We sell drive components from a catalogue to small builders of guided vehicles and to robotics labs. They keep asking for a complete powered wheel unit: wheel, motor and mounting in one piece that bolts under a vehicle and runs from its 24 V battery. Each unit should carry 700 N on a 150 mm wheel and give 16 N m at 121 r/min all day, with 30 N m for 10 seconds to get over a door sill. If the power is cut, the wheel has to stay held against that same 30 N m. The customer's controller is separate, so bring motor, sensor and brake leads out to sealed plugs. It also has to count travel in steps no coarser than 1 mm on the floor.

The chassis is fixed. Its underside is 200 mm above the floor, with four M10 bolts coming down, 100 mm apart in the direction of travel and 57 mm apart along the axle, and nuts underneath. We have 240 mm along the axle for everything except the leads. Keep the unit under 6 kg, because one person holds it up while fitting it. Floors get mopped, so IPX4 with the plugs mated. A worn wheel should come off with hand tools while the unit stays on the vehicle.

Plan on 3,000 a year. I'd like to build it for about €250, brake included. That has to cover tooling spread over a few years, so spend on tools where they earn it and buy in whatever others already make well. Processes and suppliers are up to you.

---

**1. What the wheel asks for**

- Rated output is 16 N m × 12.7 rad/s = 203 W, at a ground speed of 0.95 m/s.
- Peak pull is 30 N m / 0.075 m = 400 N. On 700 N of load that needs a friction of 0.57, so the tread is soft natural rubber.
- The axle sits 75 mm above the floor and 125 mm below the chassis.

**2. A small fast motor with gears**

A direct-drive motor would have no gears to wear. A 44 mm rotor with a 24 mm stack gives about 0.87 N m. For 16 N m at the same loading the rotor needs 18 times the volume, for example 100 mm across and 85 mm long. Rotor and stator together would grow from 0.10 to about 1.9 litres of mostly steel and copper, which breaks the 6 kg limit, and the brake would have to hold the full 30 N m. With a 20:1 reduction the motor turns at 2,420 r/min and needs 16 / 20 / 0.92 = 0.87 N m, taking 4% loss in each of two stages.

**3. Two planetary stages in one ring**

A single 10:1 stage in a 72-tooth ring would need an 8-tooth sun and twice the motor torque. Two stages give (1 + 72/18) × (1 + 72/24) = 20. Both run in one broached ring, 34.5 mm long, which saves a second ring and its seat and so serves the cost aim.

- At 30 N m each output pin carries 30 / (3 × 0.0192 m) = 520 N, and each sun mesh half of that.
- On a 14 mm face at module 0.8 the tooth root sees 260 / (14 × 0.8 × 0.34) = 68 MPa. Suns and planets are case-hardened 16MnCr5; the ring is tempered 42CrMo4. The flanks govern: about 660 MPa between sun and planet and 380 at the ring, where these steels bear some 1,300 and 700.
- Output pins are held at both ends, between the forged carrier and a screwed cheek. Input pins carry only about 140 N, which bends a 7 mm foot to about 20 MPa, so one pressed foot is enough.

**4. A wheel that comes off sideways**

A fork would reduce the bending, but the axle would have to come out to change a wheel. The wheel therefore overhangs one wall, on a keyed 25 mm shaft with one M8 bolt under the hub cap.

To shorten the overhang, the gear case has a nose that reaches 19 mm past the wall into the wheel. The front bearing sits 26.5 mm from the middle of the tread, with the second 27.5 mm behind it. The front one carries 700 × 54 / 27.5 = 1,375 N. With the nose ending at the wall's face the unit would be 19 mm longer and that load about 1,860 N.

The 400 N peak pull acts square to the load, so the shaft sees √(700² + 400²) = 806 N. At the front bearing that bends it by 806 N × 26.5 mm = 21 N m on 25 mm diameter, or 14 MPa; under a pressed ring 42CrMo4 bears over 100. At the rated pull of 213 N the front bearing carries 732 × 54 / 27.5 = 1,437 N. With a rating of about 11 kN, a 6005 bearing lasts (11 / 1.437)³ = 449 million turns, about 62,000 hours at rated speed.

**5. Motor and travel counting**

The motor has twelve teeth, ten poles and a 0.5 mm air gap, with 25 turns of 0.85 mm wire on each tooth. I estimate 0.058 ohm a phase and 141 r/min unloaded at 24 V.

- Rated, at 12.5 A: 2 × 12.5² × 0.058 × 1.3 (warm) = 24 W in the copper. The stator is shrunk into the aluminium housing, which leads this away; how warm the winding settles isn't worked out.
- Peak, at 23 A: 80 W for 10 s is 800 J. In 114 g of copper that is a rise of about 18 K.

Three Hall switches give 30 steps a motor turn and 600 a wheel turn, or 0.79 mm on the floor. An encoder would add cost that the 1 mm target does not need.

**6. The brake goes on the fast shaft**

A bought spring-applied brake of 2.5 N m holds 2.5 × 20 = 50 N m at the wheel. On the wheel's own shaft it would have to be a 30 N m brake, much larger and dearer.

**7. A bracket that leaves room for the nuts**

The bracket is one A380 die casting. Its gussets stand inside the chassis pads at the top, which leaves open bays for the nuts, and flare out beside the gear case. Level with the top of the bracket's bore, the moment from the 700 N load alone is 700 N × 39 mm = 27 N m on about 2 cm³ of section modulus, or 14 MPa; A380 bears about 140 in fatigue. The 400 N pull adds up to 16 N m of twist, or 13 MPa of shear. In iron the same shape would weigh about 0.9 kg more and use up the mass allowance.

**8. Processes at 3,000 a year**

- Die casting (A380): bracket, wheel core, adapter plate, motor flange and housing. Dies pay at this volume. The shapes need draft, and seats, joint faces, holes and the wheel's keyway are machined afterwards.
- Extrusion (6063-T6): the gear case is sawn from a hollow bar, and its seats are bored in one chucking. Turning the square down to the nose wastes some metal but saves a casting die.
- Forging (42CrMo4): the output shaft in one with its carrier.
- Turning and hobbing (16MnCr5): suns and planets, then case-hardened.
- Stamping (M400-50A): 48 sheets a stator, interlocked in the die.
- Moulding: brake cover in PBT-GF30, hub cap in PC-ABS, insulators, board holder and lead outlet in PA6-GF30.
- Bought: brake, bearings, needle cages, seals, magnet ring, plugs and screws.

**9. Keeping water out and leads in**

A lip seal runs on a hardened sleeve at the output. O-rings close the joints of case, adapter plate, flange, housing and cover, and one sits under each cover screw. Phase and signal leads leave through one rubber grommet on top of the flange. The two brake leads have their own seals in the cover. No lead crosses a moving joint.

**Assembly**

1. Wind the stator, fit the board holder, and shrink the stator into the housing along the guide pin.
2. Fit wave washer, rotor and Hall board, and solder the winding's ends. Close with O-ring and flange.
3. Press in the input sun. Plug the leads in through the flange's slot, then fit grommet and outlet.
4. Fit brake, cover and lead plate.
5. Fit circlips and ring gear in the case, then the output shaft with its pins, rear bearing and spacer, then front bearing, sleeve and lip seal.
6. Put the output planets on their pins one at a time and close them with the cheek.
7. Add the loaded first carrier, grease and adapter plate. Turn the motor's sun into mesh and tighten the corner bolts.
8. Bolt the gearmotor to the bracket, then fit key, wheel, end washer, bolt and cap.

**Service**

- Wheel: three M3 cap screws and one M8 bolt.
- Brake: free its two leads from their plug and the lead plate, then undo four cover screws; two notches in the housing let a blade pry the cover off.
- Cheek and output shaft are reamed together and must be replaced as a pair.

**Check against the brief**

- 16 N m at 121 r/min all day from 24 V: to be tested until the winding's temperature settles; if that passes class 180, the housing needs fins. The estimate is about 130 r/min after copper losses.
- 30 N m for 10 s: to be tested. Tooth stress leaves room; the copper's 18 K comes on top of its all-day temperature.
- 700 N: to be tested on the whole wheel. Shaft, bearings and bracket are lightly stressed at this load; sill and kerb shocks are not covered by these sums and must be worked out before release.
- Holding 30 N m unpowered: met on the brake's rating, 50 N m.
- Travel steps of 1 mm: met, 0.79 mm. Gear backlash adds about 0.45 mm of lost motion on reversing.
- Chassis at 200 mm, four M10 on 100 × 57: met with the tyre unloaded; its squash is to be measured. The free leads and their plugs rise to about 217 mm, so they have to be tied down where the chassis reaches over them.
- 240 mm along the axle: met, 215.5 mm.
- Under 6 kg: met, 5.1 kg.
- IPX4 with plugs mated: to be tested. The lead outlet is the doubtful spot, because it bows slightly between its screws; if it leaks, its 2.4 mm plate must be thicker.
- Wheel change in place: met, with two hex keys; the hub slides on its shaft with 0.03 mm of play.
- €250: not costed; quotes, labour and the tooling's share have yet to be summed. The shared ring, bought brake, Hall switches and die castings serve it.

**Still open**

- The brake has no hand release, so a dead vehicle needs 24 V on the brake before it can be pushed. I have to ask you whether it needs a release lever.
- The teeth are not crowned and the ring is not surface-hardened, so wear under side load needs a life test.
- On a wet floor the tyre may slip before peak torque. Measure its wet grip; below 0.57 the tread must change, or you must say what pull a wet sill needs.

design.py (build123d, millimetres) builds the pieces and their assembly, and ends with product, the parts list, where each made piece names the folder of its shop programs. Its other words: bodies: what moves as one, the first standing still; joins: how the copies of a body hold; joints: a tree, each at 0 in the pose drawn; stops: copies that meet at the end of a range; couples: gears, screws, belts and cables; springs: their two ends; cables: drawn only; order: each copy with the way it comes from, and how far; show: about six seconds of the product at work; stands: false if it is held, hung or bolted down; mounted: what a wall, door or bench holds; planet: wheels on a carrier; part_of: the larger machine; in_place: wound, tied or threaded where it sits; carries: the load of its use; yearly: how many are made in a year; spec: the ratings, loads, sizes and flows of such a product; drives: what moves each axis; tools: tool points with their payload; tolerances: datums, sizes and fits that matter, by piece. Part 1 of 3:

FILE: design.py
"""Geared drive wheel module for guided vehicles.

A 24 V brushless motor with a power-off brake drives a 150 mm wheel through a two-stage 20:1 planetary reducer.
Pieces on the axle have z along it, from wheel to brake, and y upward. A name that ends in _AT is a place along the axle,
from the bracket's outer face. A profile lists (radius, z); a third size chamfers that corner, or rounds it if negative.
"""

import math
from functools import cache

from build123d import *


# ---- Fits and screw sizes. Machine screws that have no spring washer carry a nylon locking patch
PRESS, PIN_PRESS, BEARING_PRESS, ROTOR_BEARING_PRESS = 0.03, 0.02, 0.015, 0.006  # on the shaft's diameter
PLAY, SPIGOT_PLAY = 0.03, 0.1  # off the shaft's diameter, up to 30 and from 60 on
RING_SHRINK, STATOR_SHRINK, GLUE_GAP = 0.07, 0.09, 0.1  # on the diameter; the case is warmed to 120 C to take the ring gear, the housing to 160 C for the stator
BEARING_SHRINK = 0.02  # N7 seats, still tight when the case runs 40 K warm; it takes the bearings at 80 C
CLEAR = {1.6: 1.8, 3: 3.4, 4: 4.5, 5: 5.5, 6: 6.6, 8: 9}  # clearance holes, ISO 273
PITCH = {1.6: 0.35, 3: 0.5, 4: 0.7, 5: 0.8, 6: 1, 8: 1.25}
SUNK_HEAD = {4: 8.96, 8: 17.92}  # ISO 10642
CORD, GLAND_DEPTH, GLAND_W = 1.5, 1.15, 2.1  # static O-rings, squeezed by 23% and fitted with silicone grease
LEAD_IN_ANGLE, LEAD_IN_EDGE_R, LEAD_IN_BLEND_R = 20, 0.2, 1  # ISO 3601-2: the housing's O-ring slides over these
HOUSING_LEAD_IN, FLANGE_LEAD_IN = 0.6, 1.1  # their lengths; the flange's mouth is wider than the ring that sits on the housing
SCREW_CORD, SCREW_GLAND_D, SCREW_GLAND_DEPTH = 1, 4.6, 1.3  # O-rings on the cover screws' plain shanks, squeezed by 20%
DRAFT_OUT, DRAFT_IN, DRAFT_LOW = 0.5, 1.2, 3  # long outer faces, long inner faces, low ribs and bosses

# ---- Wheel
WHEEL_D, WHEEL_W, WHEEL_AT = 150, 44, -32
AXLE_HEIGHT = WHEEL_D / 2
WHEEL_ANGLE = 10
RIM_R, RIM_BORE_R = 58.5, 54
TREAD_W, CROWN, TYRE_SHOULDER_R = 31, 0.8, 6
GATE_MARKS, GATE_MARK_R, GATE_MARK_D, GATE_MARK_DEPTH = 8, 65, 5, 0.3
BEAD_W, BEAD_H = 5, 2.5  # keys the tyre to the rim
HUB_R, HUB_FRONT, HUB_BACK, WEB, SPOKES, SPOKE_W, SPOKE_ENDS = 19, -12.5, 12, 4, 6, 4, (-10.5, 10.5)
CAP_R, CAP_FLAT_R, CAP_DOME, CAP_WALL, CAP_SKIRT = 53.2, 38, 2, 2.2, 4
CAP_SCREW_R, CAP_RECESS_D, CAP_RECESS_FLOOR, CAP_RECESS_EDGE_R, CAP_STEM_D, CAP_THREAD = 22, 10.5, 4, 0.6, 7.5, 8
CAP_SCREWS = [90, 210, 330]
SPOKE_PLACES = [CAP_SCREWS[0] + k * 360 / SPOKES for k in range(SPOKES)]
CAP_FOOT_R, CAP_FOOT_D, CAP_FOOT_WALL = 47, 6.4, 1.4  # a hollow foot stands on each spoke
END_WASHER_D, END_WASHER_T, END_WASHER_TOP_D, END_WASHER_BRIM = 32, 8, 27, 2.5  # carries the wheel bolt's 12 kN (18 N m)

# ---- Bracket
BRACKET_W, BRACKET_L, BRACKET_TOP, BRACKET_FOOT, FOOT_DROP = 120, 90, 125, -50, 3
WALL, WALL_WEB, WALL_EDGE, CORNER_R, SIDE_EDGE_R = 10, 4.5, 9, 3, 1.5
PLATE_T, PLATE_WEB, PAD_W, PAD_H, PLATE_END_R = 9.5, 6.5, 22.5, 1.2, 2
FLUTE, FLUTE_DEPTH = (35.5, 38.5), 2.8  # between gusset and lands
CHASSIS_HOLE_D, CHASSIS_SPAN, CHASSIS_ROWS = 11.5, 100, (22, 79)
LAND_W, LAND_RUN_OUT, LAND_GRIPS = 20.6, 2.5, (8.7, 7.5)  # flat lands for ISO 7089 M10 washers, and the solid plate over each row
GUSSET_T, GUSSET_NECK, GUSSET_KNEE, GUSSET_SHOULDER = 4.5, 34.5, 79, 44
GUSSET_DEPTH, GUSSET_SLOPE = 21.5, 1 / 3  # its depth at the axle, and the rise of its edge
EJECTOR_D, EJECTOR_PROUD, EJECTOR_PADS = 7.5, 2.2, [(52.5, 48), (29.5, 88)]
SEAT_RING_R, SEAT_BOSS_D, SEAT_CHAMFER, RIB_W = 35, 14, 0.6, 3.5
CAST_STOCK, PAD_STOCK = 0.5, 0.3
BRACKET_DOWEL, BRACKET_DOWEL_D = (0, -38), 4

# ---- Gear case: 85 mm frame with holes on a 95 mm circle
FRAME, FRAME_CORNER_R, BOLT_R = 85, 15, 47.5
CORNERS = [45, 135, 225, 315]
CASE_AT, CASE_L, CASE_BAND, CASE_BAND_STEP = WALL, 61, 3, 0.4
CASE_EDGE = 0.3  # breaks the two cut edges that a hand meets
NOSE_D, NOSE_L = 60, 29  # it carries the front bearing into the wheel
LIP_SEAL, SEAL_GAP = (30, 52, 7), 0.5  # DIN 3760: bore, outside, width
MAIN_BEARING = (25, 47, 12, 32)  # 6005 C3: bore, outside, width, inner ring
SPACER_D, SPACER_L = 31, 15.5  # the bearings stand 27.5 apart and 26.5 from the tread: 700 N puts 1380 N on the front one and moves the planets 0.04
CIRCLIP_GROOVE_D, CIRCLIP_GROOVE_W, CIRCLIP_T = 49.5, 1.85, 1.75  # DIN 472 for a 47 bore, one behind each outer ring
CARRIER_ROOM_D, FACE_GROOVE_R = 55, 38.25
FRONT_THREAD, REAR_THREAD = 16, 11
FRAME_DOWEL, DOWEL_D, DOWEL_DEPTH, DOWEL_SOCKET, FLANGE_SOCKET = (37.5, -24), 3, 5, 5.3, 3.8
NOSE_AT = CASE_AT - NOSE_L
FRONT_BEARING_AT = NOSE_AT + LIP_SEAL[2] + SEAL_GAP
REAR_BEARING_AT = FRONT_BEARING_AT + MAIN_BEARING[2] + SPACER_L
SHAFT_AT = REAR_BEARING_AT + MAIN_BEARING[2]

# ---- Reducer: (1 + 72 / 18) x (1 + 72 / 24) = 20, packed with grease
MODULE, PRESSURE_ANGLE, TOOTH_LEAD_IN = 0.8, 20, 0.6
BACKLASH, RING_BACKLASH = 0.04, 0.06  # off each tooth; they leave the planets 0.14 of radial room in the ring
RING_TEETH, IN_SUN_TEETH, IN_PLANET_TEETH, OUT_SUN_TEETH, OUT_PLANET_TEETH = 72, 18, 27, 24, 24
RING_TIP_R, RING_ROOT_R = MODULE * (RING_TEETH / 2 - 0.9), MODULE * (RING_TEETH / 2 + 1.25)
IN_FACE, OUT_FACE = 8, 14
IN_RATIO, OUT_RATIO = 1 + RING_TEETH / IN_SUN_TEETH, 1 + RING_TEETH / OUT_SUN_TEETH
IN_ORBIT, OUT_ORBIT = MODULE * (IN_SUN_TEETH + IN_PLANET_TEETH) / 2, MODULE * (OUT_SUN_TEETH + OUT_PLANET_TEETH) / 2
PLANETS = [90, 210, 330]
RING_D, RING_L, RING_DOWEL_R, RING_DOWELS = 72, 34.5, 32.8, [30, 150, 270]
SHAFT_D, SHAFT_OUT, SHAFT_COLLAR_L, CARRIER_D, OUT_CARRIER_T, IN_CARRIER_T = 25, 25, 1, 52, 6, 5
PLANET_POCKET_D, POCKET_NECK, CHEEK_T, CHEEK_GAP, CHEEK_SCREW_R, CHEEK_THREAD = 22, 12, 4, 0.8, 20, 9.5
CHEEK_KEYING, CHEEK_SEAT_ROOM = 5, 0.15  # one screw stands this many degrees off, so that the cheek goes back on as it was reamed; its seats clear the pins' cones
CHEEK_SCREWS = [a + 60 + CHEEK_KEYING * (a == PLANETS[0]) for a in PLANETS]
KEY = (8, 7, 22)  # DIN 6885 A: width, height, length
KEY_SEAT, KEY_RISE, KEY_FROM_TIP, SHAFT_THREAD = 4, 3.3, 1.5, 19
NEEDLES, PLANET_WASHER_D, PLANET_WASHER_T, END_FLOAT, CARRIER_FLOAT = (8, 11), 14, 0.5, 0.2, 0.5
OUT_RACE, IN_RACE = (face + 2 * PLANET_WASHER_T + END_FLOAT for face in (OUT_FACE, IN_FACE))
PIN_FOOT_D, PIN_HEAD_D, PIN_HEAD_T = 7, 11.5, 1.3
BUSH, BUSH_PROUD, SUN_FLOAT = (8, 10, 7.5, 15, 1), 0.3, 0.08  # bore, outside, length, flange, flange thickness; the sun floats in it to share the load
SUN_SPIGOT_D, SHANK_PILOT, SHANK_SERRATION = 14, (8, 4), (7, 5.5)  # the input sun's shank: diameter, length
THRUST_WASHER = (35, 52, 1)  # AS 3552
RELIEF_W, RELIEF_DEPTH = 1.5, 0.2  # grinding relief at a shoulder
SHAFT_L = SHAFT_AT - NOSE_AT + SHAFT_OUT
OUT_PIN_AT = SHAFT_AT + SHAFT_COLLAR_L + OUT_CARRIER_T
RING_AT = OUT_PIN_AT - PLANET_WASHER_T
OUT_SUN_AT = OUT_PIN_AT + BUSH_PROUD + END_FLOAT
CHEEK_AT = OUT_PIN_AT + OUT_RACE
IN_CARRIER_AT = CHEEK_AT + CHEEK_T + CHEEK_GAP
IN_PIN_AT = IN_CARRIER_AT + IN_CARRIER_T
IN_SUN_AT = IN_PIN_AT + 2 * CARRIER_FLOAT
THRUST_AT = IN_PIN_AT + IN_RACE + PIN_HEAD_T + CARRIER_FLOAT
OUT_SUN_FACE = IN_CARRIER_AT - OUT_SUN_AT
SLEEVE_AT = WHEEL_AT + HUB_BACK

# ---- Adapter plate, motor flange and housing
ADAPTER_AT, ADAPTER_T = CASE_AT + CASE_L, 3.5
FLANGE_AT, FLANGE_T, FLANGE_CORNER_D, FLANGE_BLEND_R, FLANGE_DRAFT = ADAPTER_AT + ADAPTER_T, 11.5, 106, 8, 1.5
FLANGE_WEB, FLANGE_ROOM_R, FLANGE_RECESS, EAR_POCKET, EAR_POCKET_D, EAR_POCKET_DEPTH = 2, 36.5, 4, (37.6, 26), 5, 8
PILOT_D, PILOT_L, PILOT_BORE = 30, 2, 17
GREASE_SEAL = (12, 22, 5)
DRIVE_BEARING, TAIL_BEARING = (12, 28, 8, 17.1), (10, 26, 8, 15.1)  # 6001 and 6000
DRIVE_BOSS_R, TAIL_BOSS_R, WAVE_WASHER = 16.8, 16, (21, 25.8, 0.8)
MOTOR_D, HOUSING_AT, COVER_AT = 80, FLANGE_AT + FLANGE_T - FLANGE_RECESS, 116.5
SPIGOT_D, SPIGOT_L, FLOOR_T, BRAKE_PILOT_D, BRAKE_PILOT_L, TAIL_BORE = 75, 8, 5, 30, 2, 21
DISH_R, DISH_T, TROUGH_T, STATOR_LEAD_IN = 26.4, 4.5, 3.5, 0.15  # the floor is thinner over the coil ends, and the bore wider up to the stator's seat
TIE_R, TIE_SCREWS, TIE_BOSS_D, TIE_WASHER = 34, [30, 150, 270], 7, (3.1, 5.6, 1)
GUIDE_PIN, GUIDE_PIN_L = 330, 45  # a dowel stands in the housing's floor and out of its mouth; it clocks first the stator, then the flange
PRY_NOTCHES, PRY_NOTCH_D, PRY_NOTCH_DEPTH, PRY_NOTCH_L = [270, 0], 16, 1.1, 1.5  # let a blade behind the cover's rim, outside its O-ring
DRIVE_BEARING_AT = FLANGE_AT + GREASE_SEAL[2] + 0.5
TAIL_BEARING_AT = 116
BRAKE_AT = COVER_AT + SPIGOT_L

# ---- Motor: 12 teeth, 10 poles, 25 turns of 0.85 mm wire on each tooth, two parallel paths in star, varnished
# 9.8 mWb and 0.058 ohm a phase: 141 r/min unloaded at 24 V; warm, 12.5 A give 16 N m at the wheel for 24 W in the copper, and 23 A give 30 N m
TEETH, POLES, STATOR_D, STATOR_BORE, STATOR_AT = 12, 10, 74, 45, 90
WINDING = [[(150, 180), (0, 330)], [(120, 90), (270, 300)], [(30, 60), (240, 210)]]  # U, V, W: each path's teeth from terminal to star, the second wound against the first
LAMINATION_T, LAMINATIONS = 0.5, 48
STACK = LAMINATION_T * LAMINATIONS
INTERLOCK_D, INTERLOCK_H, INTERLOCKS = 1.6, 0.25, [0, 60, 120, 180, 240, 300]  # half-sheared pegs, by which the die presses the sheets into one stack
TOOTH_W, SHOE_BACK, SLOT_MOUTH, SLOT_FLOOR, PEG_HOLE_D = 5.6, 23.6, 2.4, 31.7, 2.5
LINER, NEEDLE_LANE = 0.25, 2  # the lane between two coils passes a 1.8 needle; the wire fills 66% of the rest
END_PLATE, COIL_WALL_T, SHOE_WALL_T, COIL_WALL_H, COIL_OUT, SLOT_PEG = 1, 1, 1.2, 5, 31.3, (1.8, 3)  # the insulator's pegs: width, length
ROTOR_D, SLEEVE_T, MAGNET_BORE, MAGNET_OVERHANG, CORE_LIP = 44, 0.3, 37, 4.5, 1
ROTOR_AT = DRIVE_BEARING_AT + DRIVE_BEARING[2]
ROTOR_END_D, ROTOR_COLLAR_D, ROTOR_SEAT_D = 8, 16, 14
HUB_KEY, HUB_KEY_SEAT, CLIP_GROOVE_D, CLIP_GROOVE_W, CLIP_T = (2, 2, 8), 1.2, 6, 0.75, 0.7  # DIN 6885 A and DIN 6799

# ---- Hall board and holder
BOARD_T, BOARD_R, BOARD_BORE_R, POST_H, POST_D, POST_R = 1.6, 36, 18, 7, 4.2, 34.6
POSTS, PEGS, PEG_L = [0, 180, 240, 300], [90, 210], 3
HOLDER_R, HOLDER_T, HOLDER_RIM, HOLDER_RIM_H = 36.8, 1.6, 1.2, 4
GATE_FLAT_Y = HOLDER_R - 0.6  # a flat on the rim keeps the gate's vestige 0.8 from the housing's bore
STOP_D, STOP_H, STOP_PLACE = 2, 7.5, (35, 2.7)  # beside each tie screw, 0.5 short of the flange's boss
BOARD_AT = STATOR_AT - POST_H - BOARD_T
V_AXIS = WINDING[1][1][0] - (360 / POLES - 360 / TEETH) / 2
HALL_R, HALLS = 22, [V_AXIS + k * 120 / (POLES / 2) for k in (-1, 0, 1)]  # over the magnet's rim, on the axes of W, V and U: they switch at the six-step points both ways
TERMINAL_Y, TERMINAL_HOLE_D, TERMINAL_BARREL, TERMINAL_BLOCK, TERMINAL_PIN = 24, 3, (2, 2.8), (3.2, 3.6), (2, 6)  # bore, outside; width, height; diameter, length
SOCKET, SOCKET_PITCH, SOCKET_WAYS, SOCKET_HOLE_D = (7.8, 25.5), 2, 7, 0.8
SOCKET_SIZE, SOCKET_POCKET, SENSOR_PLUG_SIZE, TERMINAL_PLUG_T = (16, 7, 4.4), 4.5, (14, 2.6), 4
THERMISTOR_PADS, THERMISTOR_HOLE_D = [(-19.5, -22), (-22, -19.5)], 0.8
SMALL_SCREW, SMALL_SCREW_L, SMALL_PILOT, SMALL_CLEAR = 1.7, 5, 1.4, 2

# ---- Lead outlet
OUTLET_AT, OUTLET_L, OUTLET_W, OUTLET_T, COLLAR_H, COLLAR_WALL = 79, 47, 11, 2.4, 6, 1.2
OUTLET_SCREW_X, OUTLET_SCREW_Y, OUTLET_SINK, OUTLET_THREAD = 21, 2.8, 1.2, 5.6
GROMMET_L, GROMMET_W, GROMMET_H, GROMMET_FOOT = 35.2, 7, 10, 0.8
FOOT_RECESS, LEAD_GRIP = 1.25, 0.85  # rubber holes are 15% smaller than their leads
FOOT_RELIEF, FOOT_LIP_H, FOOT_LIP_ANGLE = 0.3, 0.75, 20  # the foot seals on the flange with a lip, which spreads into the relief beside it
LEAD_SLOT, LEAD_SLOT_DEPTH = (33, 4.4), 10.5  # the harness is plugged in through it once the motor is closed, and the grommet keeps its plugs down
PHASE_D, SIGNAL_D, BRAKE_LEAD_D, WINDING_D = 3.2, 1.2, 1.7, 0.85
PHASE_X = [-14 + 4.2 * k for k in range(3)]
SIGNAL_X = [SOCKET[0] + SOCKET_PITCH * (k - SOCKET_WAYS // 2) for k in range(SOCKET_WAYS)]

# ---- Brake: 2.5 N m, 24 V, 12 W
BRAKE_D, BRAKE_PLATE_T, DISC_T, ARMATURE_T, AIR_GAP, BRAKE_BODY_L = 55, 3, 4, 4.8, 0.2, 20
BRAKE_BORE = 21  # of body and armature alike, which covers both poles: warm, the coil pulls 400 N against the springs' 215 N, and holds at 12 V
DISC_D, BRAKE_HUB_AF, BRAKE_HUB_L, BRAKE_BOLT_R, BRAKE_SPACER_D = 41, 16, 9, 24, 5.5
BRAKE_BOLTS, BRAKE_SPRINGS = [30, 150, 270], [0, 60, 120, 180, 240, 300]
BRAKE_COIL, BRAKE_BOLT_SEAT = (15, 20.5, 15), 13.5
BRAKE_SPRING_D, BRAKE_SPRING_WIRE, BRAKE_SPRING_L = 4.4, 0.8, 12  # 16 free, 36 N each as fitted
BRAKE_HUB_AT = BRAKE_AT + BRAKE_PILOT_L + 0.5
ARMATURE_AT = BRAKE_AT + BRAKE_PLATE_T + DISC_T
BRAKE_BODY_AT = ARMATURE_AT + ARMATURE_T + AIR_GAP
ROTOR_TIP_AT = BRAKE_HUB_AT + BRAKE_HUB_L + 3

# ---- Brake cover
COVER_L, COVER_COLLAR_L, COVER_STEP, COVER_WALL, COVER_EDGE_R = 43, 10.5, 1.2, 2.4, 1.5
COVER_SCREW_R, SCALLOP_R, SCALLOP_CENTRE_R, SCALLOP_DEPTH, SCALLOP_BLEND_R, COVER_TUBE_D = 33.5, 8, 37.7, 4, 2, 8.6
COVER_PLAY = 0.5  # on the housing's spigot, for the moulding's scatter; the O-ring centres it
COVER_SINK_D, COVER_SINK, TIE_POCKET_D = 7.2, 1.5, 6.3  # seats for the cover's screws, and room for the tie screws' heads
COVER_SEAT = COVER_L - SCALLOP_DEPTH - COVER_SINK
LEAD_BOSS_AT, LEAD_BOSS_W, LEAD_BOSS_L, LEAD_BOSS_TOP, LEAD_LIP, LEAD_LIP_H = 143, 19.6, 14, 41.5, 1.6, 0.9
LEAD_PLATE_L, LEAD_PLATE_W, LEAD_PLATE_T, LEAD_SCREW_X, LEAD_X = 19.6, 10.4, 1, 7.3, 2.1
WIRE_SEAL_D, WIRE_SEAL_H, WIRE_SEAL_WAIST, WIRE_SEAL_HOLE = 4, 2.5, 3.1, 3.3

# ---- Plugs, as they hang on their leads
PHASE_PLUG = Location((146, -10.5, 193), (-5, 40, -47))
PHASE_PLUG_SIZE, PHASE_PLUG_PITCH, PLUG_SEAL_Z, PLUG_SEAL_L = (17.5, 7, 26), 5.7, 20, 4.4
SIGNAL_PLUG = Location((145, 6.5, 192), (-1, 34, -82))
SIGNAL_PLUG_SIZE = (8, 6.4, 15)
BRAKE_PLUG = Location((181, -11, 170), (123, -22, -143))
BRAKE_PLUG_SIZE, BRAKE_PLUG_PITCH = (7, 4.6, 16), 2.8


# ---- Sketching helpers

def polar(r, angle):
    return r * math.cos(math.radians(angle)), r * math.sin(math.radians(angle))


def circle_of(r, angles):
    return [polar(r, a) for a in angles]


def lean(depth, angle):
    return depth * math.tan(math.radians(angle))


def corners(points, closed=True):
    """The points with their corners broken, as (u, v, radius of the arc that ends there: + anticlockwise, 0 for a line)."""
    path = []
    for k, (u, v, *broken) in enumerate(points):
        if not broken or not broken[0] or (not closed and k in (0, len(points) - 1)):
            path.append((u, v, 0))
            continue
        here = Vector(u, v)
        back, ahead = ((Vector(*points[i % len(points)][:2]) - here).normalized() for i in (k - 1, k + 1))
        radius = max(-broken[0], 0)
        reach = radius / math.tan(math.acos(back.dot(ahead)) / 2) if radius else broken[0]
        start, end = here + back * reach, here + ahead * reach
        path += [(start.X, start.Y, 0), (end.X, end.Y, math.copysign(radius, ahead.cross(back).Z))]
    return path


def outline(points, plane=Plane.XY):
    path = corners(points)
    with BuildSketch(plane) as sketch:
        with BuildLine():
            for a, b in zip(path[-1:] + path, path):
                if b[2]:
                    RadiusArc(a[:2], b[:2], -b[2])
                elif math.dist(a[:2], b[:2]) > 1e-6:
                    Line(a[:2], b[:2])
        make_face()
    return sketch.sketch


def both_sides(half):
    """A symmetric outline from its right half."""
    return half + [(-u, *rest) for u, *rest in reversed(half)]


def turned(profile, mode=Mode.ADD):
    revolve(outline(profile, Plane.XZ), Axis.Z, mode=mode)


def ring_profile(bore, outside, start, end, edge=0):
    return [(bore / 2, start, edge), (outside / 2, start, edge), (outside / 2, end, edge), (bore / 2, end, edge)]


def discs(d, places, z=0):
    with BuildSketch(Plane.XY.offset(z)) as sketch:
        with Locations(*places):
            Circle(d / 2)
    return sketch.sketch


def holes(d, places, start, end):
    extrude(discs(d, places, start), amount=end - start, mode=Mode.SUBTRACT)


def cones(d, places, start, end, draft, mode=Mode.ADD):
    """Bosses or cored holes that are d across at start and narrow toward end."""
    with Locations(*[Plane((x, y, start), z_dir=(0, 0, end - start)) for x, y in places]):
        Cone(d / 2, d / 2 - lean(abs(end - start), draft), abs(end - start), align=(Align.CENTER, Align.CENTER, Align.MIN), mode=mode)


def blind_holes(d, places, start, depth, tapped=False):
    """Holes from the face at start, to +z or (negative depth) to -z; the drill runs on under a tap or reamer."""
    way = math.copysign(1, depth)
    holes(d, places, start, start + depth)
    drill, further = pilot_drill(d, tapped)
    holes(drill, places, start, start + depth + way * further)


def pilot_drill(d, tapped):
    """The drill under a tap or reamer, and how far it runs past it."""
    return (round(d - PITCH[d], 1), 2 * PITCH[d]) if tapped else (d - 0.2, 0.7)


def tooth_outline(teeth, thickness, low, high):
    """Involute teeth between two radii, the first on +x, as flanks of three points each."""
    pitch = MODULE * teeth / 2
    base = pitch * math.cos(math.radians(PRESSURE_ANGLE))
    involute = lambda r: math.tan(a := math.acos(min(base / r, 1))) - a
    half = lambda r: math.degrees(thickness / (2 * pitch) + involute(pitch) - involute(r))
    radii = [max(low, base), (max(low, base) + high) / 2, high]
    return [(k * 360 / teeth, half(low), [(r, half(r)) for r in radii]) for k in range(teeth)]


def toothed(teeth, z=0, internal=False):
    """A spur gear's outline; internal: the room inside a ring gear."""
    pitch = MODULE * teeth / 2
    low, high = (RING_TIP_R, RING_ROOT_R) if internal else (pitch - 1.25 * MODULE, pitch + MODULE)
    thickness = math.pi * MODULE / 2 + (RING_BACKLASH if internal else -BACKLASH)
    with BuildSketch(Plane.XY.offset(z)) as sketch:
        with BuildLine():
            for middle, foot, flank in tooth_outline(teeth, thickness, low, high):
                for side in (-1, 1):
                    ThreePointArc(*[polar(r, middle + side * a) for r, a in flank])
                    if flank[0][0] > low:
                        Line(polar(low, middle + side * foot), polar(flank[0][0], middle + side * foot))
                Line(polar(high, middle - flank[2][1]), polar(high, middle + flank[2][1]))
                Line(polar(low, middle + foot), polar(low, middle + 360 / teeth - foot))
        make_face()
    return sketch.sketch


def tip_d(teeth):
    return MODULE * (teeth + 2)


def spur_gear(teeth, face):
    """Its teeth are chamfered at both ends, to slide into mesh."""
    tip = tip_d(teeth) / 2
    extrude(toothed(teeth), amount=face)
    for z, way in ((0, 1), (face, -1)):
        turned([(tip - TOOTH_LEAD_IN, z), (tip + 1, z), (tip + 1, z + way * (TOOTH_LEAD_IN + 1))], Mode.SUBTRACT)


def countersinks(d, places, z, way):
    """90 degree seats, d across in the face at z; they narrow toward way."""
    with Locations(*[Plane((x, y, z), z_dir=(0, 0, way)) for x, y in places]):
        Cone(d / 2, 1, d / 2 - 1, align=(Align.CENTER, Align.CENTER, Align.MIN), mode=Mode.SUBTRACT)


def keyseat(key, shaft_d, depth, middle):
    """The outline of a round-ended key on the floor of its seat, on the shaft's +y side."""
    with BuildSketch(Plane((0, shaft_d / 2 - depth, middle), x_dir=(0, 0, 1), z_dir=(0, 1, 0))) as sketch:
        SlotOverall(key[2], key[0])
    return sketch.sketch


def top_plane(height, z):
    """A level plane above the axle, with x across and y toward the wheel."""
    return Plane((0, height, z), x_dir=(1, 0, 0), z_dir=(0, 1, 0))


# ---- Bracket

def gusset_edge(y):
    return GUSSET_DEPTH + GUSSET_SLOPE * y


def plate_underside(z):
    return BRACKET_TOP - PLATE_T + lean(z - WALL_EDGE, DRAFT_IN)


def pocket(points, floor, mouth, draft, radius=0):
    """The room of a drafted pocket whose floor has this outline."""
    with BuildPart() as room:
        with BuildSketch(Plane.XY.offset(mouth)):
            add(outline(points))
            offset(amount=lean(mouth - floor, draft), kind=Kind.INTERSECTION)
        extrude(amount=floor - mouth, taper=draft)
        if radius:
            fillet(room.faces().sort_by(Axis.Z)[0].edges(), radius)
    return room.part


def bracket_foot(inset):
    """The round foot of the wall, right half, from the bottom up."""
    r, bottom = BRACKET_W / 2 - inset, BRACKET_FOOT + inset
    sweep = math.degrees(math.asin((-FOOT_DROP - bottom) / r))
    x, y = polar(r, -sweep)
    return [(x, y - FOOT_DROP), (r, -FOOT_DROP - lean(r, sweep / 2), -r)]


def pair(room):
    return [room, room.mirror(Plane.YZ)]


CHASSIS_HOLES = [(side * CHASSIS_SPAN / 2, z) for side in (-1, 1) for z in CHASSIS_ROWS]


def chassis_holes(d, height):
    return top_plane(height, 0) * discs(d, [(x, -z) for x, z in CHASSIS_HOLES])


@cache
def bracket_casting():
    half, under, past = BRACKET_W / 2, BRACKET_TOP - PLATE_T, BRACKET_L + 1
    cast_top, over = BRACKET_TOP + PAD_STOCK, BRACKET_TOP + 2
    pad, seat, neck = half - PAD_W, WALL + CAST_STOCK, GUSSET_NECK - GUSSET_T - 1
    with BuildPart() as casting:
        extrude(outline(both_sides(bracket_foot(0) + [(half, over)])), amount=BRACKET_L, taper=DRAFT_OUT)
        fillet(casting.edges().filter_by(lambda e: e.length > BRACKET_TOP), CORNER_R)
        # A slide forms the top with its two pads
        top = [(pad - 0.8, BRACKET_TOP - PAD_H), (pad - 0.2, cast_top), (half + 1, cast_top), (half + 1, over + 1)]
        extrude(outline(both_sides(top)), amount=BRACKET_L, mode=Mode.SUBTRACT)
        # Room for the gearmotor between the gussets, and bays for the chassis nuts outside them
        inner = [(half - GUSSET_T, GUSSET_SHOULDER - 1.5, -28), (neck, GUSSET_KNEE - 2, -30), (neck, BRACKET_TOP - PLATE_WEB, -3)]
        add(pocket(both_sides(bracket_foot(GUSSET_T) + inner), WALL_WEB, past, DRAFT_IN, 1.5), mode=Mode.SUBTRACT)
        bay = [(half + 0.4, 20), (half + 10, 20), (half + 10, under), (GUSSET_NECK, under, -3), (GUSSET_NECK, GUSSET_KNEE, -25), (half + 0.4, GUSSET_SHOULDER + 1, -32)]
        add(pair(pocket(bay, WALL_EDGE, past, DRAFT_IN, 2.5)), mode=Mode.SUBTRACT)
        # The gussets' slanting edge
        meets = plate_underside(gusset_edge(under))
        edge = [(BRACKET_FOOT - 1, WALL), ((WALL - GUSSET_DEPTH) / GUSSET_SLOPE, WALL), (plate_underside(gusset_edge(meets)), gusset_edge(meets)),
                (plate_underside(BRACKET_L), BRACKET_L, -PLATE_END_R), (over, BRACKET_L), (over, past), (BRACKET_FOOT - 1, past)]
        extrude(outline(edge, Plane.YZ), amount=half + 1, both=True, mode=Mode.SUBTRACT)
        # Blends round the bays and along the gussets
        sides = casting.edges().filter_by(lambda e: abs(e.center().X) > half - 1.5 and e.length > 30)
        fillet(sides.filter_by(lambda e: min(abs(e.center().Z - z) for z in (WALL_EDGE, gusset_edge(e.center().Y))) < 0.01), SIDE_EDGE_R)
        # Recesses in the wall and flutes in the plate keep the sections even
        high = plate_underside(WALL_WEB) - 0.2
        recess = [(half - GUSSET_T + 1, 60, -1.5), (half - GUSSET_T + 1, high, -1.2), (GUSSET_NECK + 1.5, high, -1.2), (GUSSET_NECK + 1.5, GUSSET_KNEE + 3, -10)]
        add(pair(pocket(recess, WALL_WEB, WALL_EDGE + 5, DRAFT_IN, 0.8)), mode=Mode.SUBTRACT)
        flute = [(FLUTE[0], under - 5, -1.2), (FLUTE[1], under - 5, -1.2), (FLUTE[1], under + FLUTE_DEPTH, -1.2), (FLUTE[0], under + FLUTE_DEPTH, -1.2)]
        add(pair(pocket(flute, WALL_WEB + 1, past, 0.8, 1)), mode=Mode.SUBTRACT)
        extrude(chassis_holes(CHASSIS_HOLE_D - CAST_STOCK, cast_top), amount=-PLATE_T - 1, taper=DRAFT_LOW, mode=Mode.SUBTRACT)
        # Ejector pads on the gussets
        for x, y in EJECTOR_PADS:
            cones(EJECTOR_D, [(x, y), (-x, y)], WALL_WEB, gusset_edge(y) + EJECTOR_PROUD, DRAFT_IN)
        # Seat for the gear case: ring, bolt bosses and ribs
        with BuildSketch(Plane.XY.offset(WALL_WEB)):
            with PolarLocations(SEAT_RING_R + 11, 2):
                Rectangle(24, RIB_W + 0.5)
            with Locations((0, (SEAT_RING_R + BRACKET_TOP - PLATE_WEB) / 2)):
                Rectangle(RIB_W + 0.5, BRACKET_TOP - PLATE_WEB - SEAT_RING_R + 2)
            with PolarLocations(SEAT_RING_R + 4, 4, 45):
                Rectangle(10, RIB_W + 0.5)
        extrude(amount=WALL - WALL_WEB - 1, taper=DRAFT_LOW)
        for d, places in ((2 * SEAT_RING_R, [(0, 0)]), (SEAT_BOSS_D, circle_of(BOLT_R, CORNERS)), (9, [BRACKET_DOWEL])):
            cones(d, places, WALL_WEB, seat, DRAFT_LOW)
        for d, places in ((NOSE_D - 2 * CAST_STOCK, [(0, 0)]), (CLEAR[6] - 2 * CAST_STOCK, circle_of(BOLT_R, CORNERS))):
            cones(d, places, seat, 0, DRAFT_LOW, Mode.SUBTRACT)
    return casting.part


def make_bracket():
    with BuildPart() as bracket:
        add(bracket_casting())
        # Chassis face: two pads, four holes for M10
        with BuildSketch(top_plane(BRACKET_TOP, BRACKET_L / 2)):
            Rectangle(BRACKET_W + 2, BRACKET_L + 2)
        extrude(amount=5, mode=Mode.SUBTRACT)
        extrude(chassis_holes(CHASSIS_HOLE_D, BRACKET_TOP), amount=-PLATE_T - 1, mode=Mode.SUBTRACT)
        # Lands for the nuts, parallel to the pads
        with BuildSketch(Plane.YZ.offset((CHASSIS_SPAN - LAND_W) / 2)):
            with Locations(*[(BRACKET_TOP - grip, z) for grip, z in zip(LAND_GRIPS, CHASSIS_ROWS)]):
                RectangleRounded(4 * LAND_RUN_OUT, LAND_W + 2 * LAND_RUN_OUT, LAND_RUN_OUT, align=(Align.MAX, Align.CENTER))
        add(pair(extrude(amount=LAND_W + 1, mode=Mode.PRIVATE)), mode=Mode.SUBTRACT)
        # Gearmotor face
        holes(2 * SEAT_RING_R + 16, [(0, 0)], WALL, WALL + 1)
        holes(SEAT_BOSS_D + 0.5, circle_of(BOLT_R, CORNERS), WALL, WALL + 1)
        turned([(0, -1), (NOSE_D / 2, -1), (NOSE_D / 2, WALL - SEAT_CHAMFER), (NOSE_D / 2 + SEAT_CHAMFER, WALL), (0, WALL)], Mode.SUBTRACT)
        holes(CLEAR[6], circle_of(BOLT_R, CORNERS), 0, WALL)
        holes(BRACKET_DOWEL_D + 0.1, [BRACKET_DOWEL], WALL - DOWEL_SOCKET, WALL)
    return bracket.part


# ---- Wheel: z = 0 in the middle of the tread

RIM_OUTSIDE = [(RIM_R, -WHEEL_W / 2), (RIM_R + 0.4, -BEAD_W / 2 - 0.5, 0.6), (RIM_R + BEAD_H - 0.1, -BEAD_W / 2, 0.5), (RIM_R + BEAD_H, 0)]
RIM_OUTSIDE += [(r, -z, *rest) for r, z, *rest in RIM_OUTSIDE[-2::-1]]
HUB_BORE = [(SHAFT_D / 2 + 0.4, HUB_BACK), (SHAFT_D / 2, HUB_BACK - 0.4), (SHAFT_D / 2, HUB_FRONT)]
CORED_R = SHAFT_D / 2 - CAST_STOCK


@cache
def wheel_casting():
    half, web, back_face = WHEEL_W / 2, WEB / 2, HUB_BACK + CAST_STOCK
    rim_root = RIM_BORE_R - lean(half, 2.2)
    with BuildPart() as casting:
        front = [(HUB_R, HUB_FRONT), (HUB_R + lean(-HUB_FRONT, 2), -web, -1.5), (rim_root, -web, -1.5), (RIM_BORE_R, -half)]
        back = [(RIM_BORE_R, half), (rim_root, web, -1.5), (HUB_R + lean(back_face, 2), web, -1.5), (HUB_R, back_face)]
        bore = [(CORED_R, back_face), (CORED_R - lean(back_face, 1.5), 0), (CORED_R, HUB_FRONT)]
        turned(front + RIM_OUTSIDE + back + bore)
        # Spokes on both sides of the web, and bosses for the cap's screws
        root = SPOKE_W / 2
        tips = [(root - lean(abs(z), 2.5), z, -0.8) for z in SPOKE_ENDS]
        spoke = outline(both_sides([tips[0], (root, -web, -1), (root + 1.5, -web), (root + 1.5, web), (root, web, -1), tips[1]]), Plane.YZ.offset(HUB_R - 1))
        for angle in SPOKE_PLACES:
            extrude(spoke.rotate(Axis.Z, angle), amount=RIM_BORE_R - HUB_R + 2)
        cones(CAP_STEM_D + 1, circle_of(CAP_SCREW_R, CAP_SCREWS), 0, HUB_FRONT, 2.5)
    return casting.part


def make_wheel_core():
    with BuildPart() as core:
        add(wheel_casting())
        turned([(0, HUB_BACK + 1), (HUB_R + 1, HUB_BACK + 1), (HUB_R + 1, HUB_BACK), *HUB_BORE, (0, HUB_FRONT)], Mode.SUBTRACT)
        blind_holes(3, circle_of(CAP_SCREW_R, CAP_SCREWS), HUB_FRONT, CAP_THREAD, tapped=True)
        # Keyway to DIN 6885
        with BuildSketch(Plane.XY.offset(HUB_FRONT)):
            Rectangle(KEY[0], SHAFT_D / 2 + KEY_RISE, align=(Align.CENTER, Align.MIN))
        extrude(amount=HUB_BACK - HUB_FRONT, mode=Mode.SUBTRACT)
    return core.part


def make_tyre():
    half, tread_r = WHEEL_W / 2, WHEEL_D / 2
    side = [(RIM_R, -half), (tread_r - CROWN, -TREAD_W / 2 - 0.3, -TYRE_SHOULDER_R), (tread_r, -0.4)]
    with BuildPart() as tyre:
        mould_line = [(tread_r - 0.15, 0)]
        turned(side + mould_line + [(r, -z, *rest) for r, z, *rest in reversed(side)] + RIM_OUTSIDE[-2:0:-1])
        # Gate marks on the outer side wall
        slope = math.degrees(math.atan2(side[1][1] + half, side[1][0] - RIM_R))
        with Locations((0, 0, lean(GATE_MARK_R - RIM_R, slope) - half)), PolarLocations(GATE_MARK_R, GATE_MARKS, -WHEEL_ANGLE):
            Cylinder(GATE_MARK_D / 2, 2 * GATE_MARK_DEPTH, rotation=(0, -slope, 0), mode=Mode.SUBTRACT)
    return tyre.part


def cap_dome(inset):
    """All that lies behind the cap's outer face, or behind a face further in."""
    r, top = CAP_R - inset, inset - CAP_DOME
    return [(0, top), (CAP_FLAT_R, top, -150), (r - 0.1, top + CAP_DOME - 0.4, -max(1.5 - inset, 0.8)), (r, CAP_SKIRT), (0, CAP_SKIRT)]


def make_hub_cap():
    """z = 0 at the rim's face."""
    places, foot = circle_of(CAP_SCREW_R, CAP_SCREWS), WHEEL_W / 2 + HUB_FRONT
    with BuildPart() as cap:
        turned(cap_dome(0))
        turned(cap_dome(CAP_WALL), Mode.SUBTRACT)
        # Feet on the spokes
        feet, spoke = circle_of(CAP_FOOT_R, SPOKE_PLACES), WHEEL_W / 2 + SPOKE_ENDS[0]
        cones(CAP_FOOT_D, feet, 0, spoke, DRAFT_OUT)
        cones(CAP_FOOT_D - 2 * CAP_FOOT_WALL + 0.2, feet, spoke, 1, DRAFT_OUT, Mode.SUBTRACT)
        cones(CAP_RECESS_D + 4, places, -0.5, CAP_RECESS_FLOOR + 2, 1.5)
        cones(CAP_STEM_D, places, CAP_RECESS_FLOOR, foot, 1)
        cones(CAP_RECESS_D, places, -CAP_DOME, CAP_RECESS_FLOOR, 1.5, Mode.SUBTRACT)
        fillet([wire.edge() for wire in cap.faces().filter_by(Plane.XY).sort_by(Axis.Z)[0].inner_wires()], CAP_RECESS_EDGE_R)
        cones(CLEAR[3] + 0.1, places, CAP_RECESS_FLOOR, foot, 0.6, Mode.SUBTRACT)
    return cap.part


WASHER_STEP = END_WASHER_T - END_WASHER_BRIM
WASHER_OUTSIDE = [(END_WASHER_TOP_D / 2 - 0.5, 0), (END_WASHER_TOP_D / 2, 0.5), (END_WASHER_TOP_D / 2, WASHER_STEP), (END_WASHER_D / 2, WASHER_STEP, 0.3), (END_WASHER_D / 2, END_WASHER_T)]
WASHER_BORE = [(SUNK_HEAD[8] / 2, 0), (CLEAR[8] / 2, (SUNK_HEAD[8] - CLEAR[8]) / 2), (CLEAR[8] / 2, END_WASHER_T)]


def make_end_washer():
    """z = 0 on its outer face; the step clears the cap's screw bosses."""
    with BuildPart() as washer:
        turned(WASHER_OUTSIDE + WASHER_BORE[::-1])
    return washer.part


# ---- Gear case: z = 0 on the face that meets the bracket

CASE_NOSE = [((NOSE_D - SPIGOT_PLAY) / 2 - 1, -NOSE_L), ((NOSE_D - SPIGOT_PLAY) / 2, 1 - NOSE_L), ((NOSE_D - SPIGOT_PLAY) / 2, 0)]
BEARING_SEAT_R, SEAL_SEAT = (MAIN_BEARING[1] - BEARING_SHRINK) / 2, LIP_SEAL[2] - NOSE_L
CASE_SEAL_BORE = [(LIP_SEAL[1] / 2 + 0.4, -NOSE_L), (LIP_SEAL[1] / 2, 1 - NOSE_L), (LIP_SEAL[1] / 2, SEAL_SEAT), (BEARING_SEAT_R + 0.4, SEAL_SEAT)]
CASE_BORE = [(RING_D / 2 + 0.25, CASE_L), (RING_D / 2, CASE_L - 0.4), (RING_D / 2, RING_AT - CASE_AT), (CARRIER_ROOM_D / 2, RING_AT - CASE_AT),
             (CARRIER_ROOM_D / 2, SHAFT_AT - CASE_AT), (BEARING_SEAT_R, SHAFT_AT - CASE_AT, 0.5), (BEARING_SEAT_R, SEAL_SEAT + 0.4)]
CIRCLIPS_AT = (FRONT_BEARING_AT + MAIN_BEARING[2], REAR_BEARING_AT - CIRCLIP_T)
CIRCLIP_GROOVES = [(z, z + CIRCLIP_GROOVE_W) for z in (CIRCLIPS_AT[0] + CIRCLIP_T - CIRCLIP_GROOVE_W - CASE_AT, CIRCLIPS_AT[1] - CASE_AT)]


def face_groove(z, depth):
    turned(ring_profile(2 * FACE_GROOVE_R - GLAND_W, 2 * FACE_GROOVE_R + GLAND_W, z, z + depth), Mode.SUBTRACT)


def make_gear_case():
    with BuildPart() as case:
        with BuildSketch():
            RectangleRounded(FRAME, FRAME, FRAME_CORNER_R)
        extrude(amount=CASE_L - CASE_BAND)
        chamfer(case.faces().filter_by(Plane.XY).edges(), CASE_EDGE)
        with BuildSketch():
            RectangleRounded(FRAME - 2 * CASE_BAND_STEP, FRAME - 2 * CASE_BAND_STEP, FRAME_CORNER_R - CASE_BAND_STEP)
        extrude(amount=CASE_L)
        turned([(0, -NOSE_L), *CASE_NOSE, (0, 0)])
        # Seats for seal, bearings and ring gear
        turned([(0, -NOSE_L), *CASE_SEAL_BORE, *reversed(CASE_BORE), (0, CASE_L)], Mode.SUBTRACT)
        for start, end in CIRCLIP_GROOVES:
            holes(CIRCLIP_GROOVE_D, [(0, 0)], start, end)
        face_groove(CASE_L, -GLAND_DEPTH)
        blind_holes(6, circle_of(BOLT_R, CORNERS), 0, FRONT_THREAD, tapped=True)
        blind_holes(5, circle_of(BOLT_R, CORNERS), CASE_L, -REAR_THREAD, tapped=True)
        blind_holes(BRACKET_DOWEL_D, [BRACKET_DOWEL], 0, DOWEL_DEPTH)
        blind_holes(DOWEL_D, [FRAME_DOWEL], CASE_L, -DOWEL_DEPTH)
        holes(DOWEL_D, circle_of(RING_DOWEL_R, RING_DOWELS), RING_AT - CASE_AT - DOWEL_DEPTH, RING_AT - CASE_AT)
    return case.part


# ---- Reducer

JOURNAL_D, WHEEL_SEAT_D = SHAFT_D + BEARING_PRESS, SHAFT_D - PLAY
SHAFT_STEP = SLEEVE_AT - SHAFT_AT
POCKET_FLOOR, SHAFT_BACK = OUT_PIN_AT - SHAFT_AT, CHEEK_AT - SHAFT_AT
SHAFT_OUTSIDE = [(WHEEL_SEAT_D / 2 - 0.6, -SHAFT_L), (WHEEL_SEAT_D / 2, 0.6 - SHAFT_L), (WHEEL_SEAT_D / 2, SHAFT_STEP), (JOURNAL_D / 2, SHAFT_STEP + 1), (JOURNAL_D / 2, 0),
                 (SPACER_D / 2, 0), (SPACER_D / 2, SHAFT_COLLAR_L, -0.5), (CARRIER_D / 2, SHAFT_COLLAR_L, 0.5), (CARRIER_D / 2, SHAFT_BACK - 0.5), (CARRIER_D / 2 - 0.5, SHAFT_BACK)]
SHAFT_KEY_Z = KEY_FROM_TIP + KEY[2] / 2 - SHAFT_L
BUSH_RECESS_D, BUSH_RECESS_L, BUSH_SEAT_L = BUSH[3] + 1, BUSH[4] - BUSH_PROUD, BUSH[2] + 1
OUT_FOOT_R, IN_FOOT_R, PIN_R = (PIN_FOOT_D + PIN_PRESS) / 2, (PIN_FOOT_D + PRESS) / 2, (NEEDLES[0] - PLAY) / 2


def pin_sockets(orbit, z, depth, room=0):
    """Reamed holes from the face at z, each with the conical seat on which its pin stops; room sinks the seats further."""
    holes(PIN_FOOT_D, circle_of(orbit, PLANETS), z, z + depth)
    countersinks(2 * (PIN_R + room), circle_of(orbit, PLANETS), z, math.copysign(1, depth))

def make_output_shaft():
    """Forged in one with the output carrier, whose three posts stand between the planets; z = 0 at the bearing shoulder."""
    with BuildPart() as shaft:
        turned([(0, -SHAFT_L), *SHAFT_OUTSIDE, (0, SHAFT_BACK)])
        turned(ring_profile(SHAFT_D - 2 * RELIEF_DEPTH, SHAFT_D + 1, -RELIEF_W, 0), Mode.SUBTRACT)
        extrude(keyseat(KEY, SHAFT_D, KEY_SEAT, SHAFT_KEY_Z), amount=KEY[1], mode=Mode.SUBTRACT)
        blind_holes(8, [(0, 0)], -SHAFT_L, SHAFT_THREAD, tapped=True)
        holes(PLANET_POCKET_D, [(0, 0), *circle_of(OUT_ORBIT, PLANETS)], POCKET_FLOOR, SHAFT_BACK)
        with BuildSketch(Plane.XY.offset(POCKET_FLOOR)):
            with PolarLocations(OUT_ORBIT / 2, len(PLANETS), PLANETS[0]):
                Rectangle(OUT_ORBIT, POCKET_NECK)
        extrude(amount=OUT_RACE, mode=Mode.SUBTRACT)
        pin_sockets(OUT_ORBIT, POCKET_FLOOR, -POCKET_FLOOR)
        blind_holes(4, circle_of(CHEEK_SCREW_R, CHEEK_SCREWS), SHAFT_BACK, -CHEEK_THREAD, tapped=True)
        holes(BUSH_RECESS_D, [(0, 0)], POCKET_FLOOR - BUSH_RECESS_L, POCKET_FLOOR)
        blind_holes(BUSH[1], [(0, 0)], POCKET_FLOOR, -BUSH_SEAT_L)
    return shaft.part


def make_carrier_cheek():
    """Reamed on its own shaft and kept with it; pressed onto the output pins' far ends and screwed to the posts. z = 0 on the planets' side."""
    screws = circle_of(CHEEK_SCREW_R, CHEEK_SCREWS)
    with BuildPart() as cheek:
        turned(ring_profile(PLANET_POCKET_D, CARRIER_D, 0, CHEEK_T, 0.4))
        pin_sockets(OUT_ORBIT, 0, CHEEK_T, CHEEK_SEAT_ROOM)
        holes(CLEAR[4], screws, 0, CHEEK_T)
        countersinks(SUNK_HEAD[4], screws, CHEEK_T, -1)
    return cheek.part


SLEEVE_L, SLEEVE_BORE = FRONT_BEARING_AT - SLEEVE_AT, JOURNAL_D - PRESS


def make_seal_sleeve():
    with BuildPart() as sleeve:
        turned(ring_profile(SLEEVE_BORE, LIP_SEAL[0], 0, SLEEVE_L, 0.4))
    return sleeve.part


def make_bearing_spacer():
    with BuildPart() as spacer:
        turned(ring_profile(SHAFT_D + 0.2, SPACER_D, 0, SPACER_L, 0.3))
    return spacer.part


def make_ring_gear():
    with BuildPart() as ring:
        turned([(0, 0), ((RING_D + RING_SHRINK) / 2, 0, 0.6), ((RING_D + RING_SHRINK) / 2, RING_L, 0.6), (0, RING_L)])
        extrude(toothed(RING_TEETH, internal=True), amount=RING_L, mode=Mode.SUBTRACT)
        countersinks(2 * (RING_TIP_R + TOOTH_LEAD_IN), [(0, 0)], RING_L, -1)
        holes(DOWEL_D + 0.1, circle_of(RING_DOWEL_R, RING_DOWELS), 0, DOWEL_SOCKET)
    return ring.part


def planet(teeth, face):
    with BuildPart() as gear:
        spur_gear(teeth, face)
        r = NEEDLES[1] / 2
        turned([(0, 0), (r + 0.3, 0), (r, 0.3), (r, face - 0.3), (r + 0.3, face), (0, face)], Mode.SUBTRACT)
    return gear.part


def make_output_planet():
    return planet(OUT_PLANET_TEETH, OUT_FACE)


def make_input_planet():
    return planet(IN_PLANET_TEETH, IN_FACE)


def pin_foot(radius, plate):
    """From the tip to the race, with z = 0 on the plate; the cone leads washers and needles onto the race."""
    tip = 0.3 - plate
    return [(radius - 0.4, tip), (radius, tip + 0.4), (radius, radius - PIN_R), (PIN_R, 0)]


OUT_PIN = pin_foot(OUT_FOOT_R, OUT_CARRIER_T) + [(r, OUT_RACE - z) for r, z in reversed(pin_foot(OUT_FOOT_R, CHEEK_T))]
IN_PIN = pin_foot(IN_FOOT_R, IN_CARRIER_T) + [(PIN_R, IN_RACE), (PIN_HEAD_D / 2, IN_RACE), (PIN_HEAD_D / 2, IN_RACE + PIN_HEAD_T - 0.3), (PIN_HEAD_D / 2 - 0.3, IN_RACE + PIN_HEAD_T)]


def planet_pin(profile):
    with BuildPart() as pin:
        turned([(0, profile[0][1]), *profile, (0, profile[-1][1])])
    return pin.part


def make_output_pin():
    """Carried at both ends, and captive between carrier and cheek."""
    return planet_pin(OUT_PIN)


def make_input_pin():
    """Overhung, and held by the press fit of its one foot."""
    return planet_pin(IN_PIN)


SUN_PILOT_R, SUN_SPIGOT_R, SUN_END = BUSH[0] / 2 - SUN_FLOAT, (SUN_SPIGOT_D + PRESS) / 2, OUT_SUN_FACE + IN_CARRIER_T - 0.2
SUN_PILOT = [(SUN_PILOT_R - 0.6, -BUSH[2]), (SUN_PILOT_R, 0.6 - BUSH[2]), (SUN_PILOT_R, 0)]
SUN_SPIGOT = [(SUN_SPIGOT_R - 0.5, SUN_END), (SUN_SPIGOT_R, SUN_END - 0.5), (SUN_SPIGOT_R, OUT_SUN_FACE)]
SHANK_PILOT_R, SHANK_SERRATION_R = (SHANK_PILOT[0] + PIN_PRESS) / 2, (SHANK_SERRATION[0] + PRESS) / 2
SHANK_STEP = IN_FACE + SHANK_PILOT[1]
SHANK_END = SHANK_STEP + SHANK_SERRATION[1]
SUN_SHANK = [(SHANK_SERRATION_R - 0.5, SHANK_END), (SHANK_SERRATION_R, SHANK_END - 0.5), (SHANK_SERRATION_R, SHANK_STEP), (SHANK_PILOT_R, SHANK_STEP - 0.5), (SHANK_PILOT_R, IN_FACE)]


def make_output_sun():
    """Its serrated spigot is pressed into the first carrier; its pilot floats in the output shaft's bush."""
    with BuildPart() as sun:
        spur_gear(OUT_SUN_TEETH, OUT_SUN_FACE)
        turned([(0, SUN_PILOT[0][1]), *SUN_PILOT, (0, 0)])
        turned([(0, SUN_END), *SUN_SPIGOT, (0, OUT_SUN_FACE)])
    return sun.part


def make_input_sun():
    """Its shank is pressed into the rotor shaft at any angle: the ground pilot centres it, and the serration cuts its own seat."""
    with BuildPart() as sun:
        spur_gear(IN_SUN_TEETH, IN_FACE)
        turned([(0, SHANK_END), *SUN_SHANK, (0, IN_FACE)])
    return sun.part


def make_first_carrier():
    with BuildPart() as carrier:
        turned(ring_profile(SUN_SPIGOT_D, CARRIER_D - 3, 0, IN_CARRIER_T, 0.4))
        pin_sockets(IN_ORBIT, IN_CARRIER_T, -IN_CARRIER_T)
    return carrier.part


# ---- Adapter plate and motor flange: z = 0 on the front face

def flange_outline(z=0):
    with BuildSketch(Plane.XY.offset(z)) as sketch:
        Rectangle(FRAME, FRAME)
        Circle(FLANGE_CORNER_D / 2, mode=Mode.INTERSECT)
        fillet(sketch.vertices().filter_by(lambda v: min(abs(v.X), abs(v.Y)) > 1), FLANGE_BLEND_R)
    return sketch.sketch


ADAPTER_PILOT_L, PLANET_ROOM_R = ADAPTER_AT - RING_AT - RING_L - 0.3, RING_ROOT_R + 0.5
THRUST_SEAT = THRUST_AT + THRUST_WASHER[2] - ADAPTER_AT
ADAPTER_PILOT = [((RING_D - SPIGOT_PLAY) / 2 - 0.3, -ADAPTER_PILOT_L), ((RING_D - SPIGOT_PLAY) / 2, 0.3 - ADAPTER_PILOT_L), ((RING_D - SPIGOT_PLAY) / 2, 0)]
ADAPTER_BORE = [(PLANET_ROOM_R, -ADAPTER_PILOT_L), (PLANET_ROOM_R, 0), (THRUST_WASHER[1] / 2 + 0.1, 0), (THRUST_WASHER[1] / 2 + 0.1, THRUST_SEAT), (PILOT_D / 2, THRUST_SEAT), (PILOT_D / 2, ADAPTER_T)]


def make_adapter_plate():
    with BuildPart() as plate:
        extrude(flange_outline(), amount=ADAPTER_T, taper=DRAFT_LOW)
        turned([(0, -ADAPTER_PILOT_L), *ADAPTER_PILOT, (0, 0)])
        turned([(0, -ADAPTER_PILOT_L), *ADAPTER_BORE, (0, ADAPTER_T)], Mode.SUBTRACT)
        holes(CLEAR[5], circle_of(BOLT_R, CORNERS), 0, ADAPTER_T)
        holes(DOWEL_D + 0.1, [FRAME_DOWEL], 0, ADAPTER_T)
    return plate.part


RECESS_Z = FLANGE_T - FLANGE_RECESS
DRIVE_SEAT, DRIVE_BOSS_END = DRIVE_BEARING_AT - FLANGE_AT, ROTOR_AT - FLANGE_AT
FLANGE_PILOT = [((PILOT_D - PLAY) / 2 - 0.4, -PILOT_L), ((PILOT_D - PLAY) / 2, 0.4 - PILOT_L), ((PILOT_D - PLAY) / 2, 0)]
FLANGE_BORE = [(DRIVE_BEARING[1] / 2 + 0.4, DRIVE_BOSS_END), (DRIVE_BEARING[1] / 2, DRIVE_BOSS_END - 0.4), (DRIVE_BEARING[1] / 2, DRIVE_SEAT),
               (GREASE_SEAL[1] / 2, DRIVE_SEAT, 0.6), (GREASE_SEAL[1] / 2, 0), (PILOT_BORE / 2, 0), (PILOT_BORE / 2, -PILOT_L)]
FLANGE_MOUTH_R = MOTOR_D / 2 + lean(FLANGE_LEAD_IN, LEAD_IN_ANGLE)
FLANGE_RECESS_BORE = [(FLANGE_MOUTH_R, FLANGE_T), (MOTOR_D / 2, FLANGE_T - FLANGE_LEAD_IN, -LEAD_IN_BLEND_R), (MOTOR_D / 2, RECESS_Z)]
EAR_POCKETS = [(x * u, y * v) for u, v in (EAR_POCKET, EAR_POCKET[::-1]) for x in (1, -1) for y in (-1, 1)][1:]  # beside the bolts, but for the dowel's place
OUTLET_SCREWS = [(x * OUTLET_SCREW_X, y * OUTLET_SCREW_Y) for y in (1, -1) for x in (-1, 1)]


def flange_room(mouth):
    """The room for the Hall board, round the bearing boss and the bosses of tie screws and guide pin."""
    with BuildPart() as room:
        turned([(DRIVE_BOSS_R + lean(DRIVE_BOSS_END - FLANGE_WEB, 2), FLANGE_WEB, -1), (FLANGE_ROOM_R, FLANGE_WEB, -1), (FLANGE_ROOM_R + lean(mouth - FLANGE_WEB, 3.5), mouth),
                (DRIVE_BOSS_R + lean(DRIVE_BOSS_END - mouth, 2), mouth)])
        cones(TIE_BOSS_D + 0.6, circle_of(TIE_R, TIE_SCREWS + [GUIDE_PIN]), FLANGE_WEB, mouth, 3.5, Mode.SUBTRACT)
        with BuildSketch(Plane.XY.offset(FLANGE_WEB)):
            with PolarLocations((DRIVE_BOSS_R + TIE_R) / 2, len(TIE_SCREWS), TIE_SCREWS[0]):
                Rectangle(TIE_R - DRIVE_BOSS_R + 1, 2.5)
        extrude(amount=2.5, taper=5, mode=Mode.SUBTRACT)
    return room.part


def make_motor_flange():
    with BuildPart() as flange:
        extrude(flange_outline(), amount=FLANGE_T, taper=FLANGE_DRAFT)
        with Locations((0, FRAME / 2 - 1, FLANGE_T / 2)):
            Box(OUTLET_L + 1, 2, FLANGE_T)
        # Inside
        turned([(0, RECESS_Z), *reversed(FLANGE_RECESS_BORE), (0, FLANGE_T)], Mode.SUBTRACT)
        turned([(0, 0), (DRIVE_BOSS_R + lean(DRIVE_BOSS_END, 2), 0), (DRIVE_BOSS_R, DRIVE_BOSS_END), (0, DRIVE_BOSS_END)])
        add(flange_room(RECESS_Z), mode=Mode.SUBTRACT)
        turned([(0, -PILOT_L), *FLANGE_PILOT, (0, 0)])
        turned([(0, DRIVE_BOSS_END), *FLANGE_BORE, (0, -PILOT_L)], Mode.SUBTRACT)
        face_groove(0, GLAND_DEPTH)
        cones(EAR_POCKET_D, EAR_POCKETS, -CAST_STOCK, EAR_POCKET_DEPTH, 3.5, Mode.SUBTRACT)
        holes(3, circle_of(TIE_R, TIE_SCREWS), 0, RECESS_Z)
        holes(DOWEL_D + 0.1, [polar(TIE_R, GUIDE_PIN)], 0, RECESS_Z)
        holes(CLEAR[5], circle_of(BOLT_R, CORNERS), 0, FLANGE_T)
        holes(DOWEL_D + 0.1, [FRAME_DOWEL], 0, FLANGE_SOCKET)
        # Lead slot and the outlet's tapped holes
        seat = top_plane(FRAME / 2, OUTLET_AT - FLANGE_AT)
        with BuildSketch(seat):
            SlotOverall(*LEAD_SLOT)
        extrude(amount=-LEAD_SLOT_DEPTH, mode=Mode.SUBTRACT)
        drill, further = pilot_drill(1.6, True)
        for d, depth in ((1.6, OUTLET_THREAD), (drill, OUTLET_THREAD + further)):
            extrude(seat * discs(d, OUTLET_SCREWS), amount=-depth, mode=Mode.SUBTRACT)
    return flange.part


# ---- Motor housing: z = 0 at its open end

HOUSING_R, HOUSING_L = (MOTOR_D - SPIGOT_PLAY) / 2, BRAKE_AT - HOUSING_AT
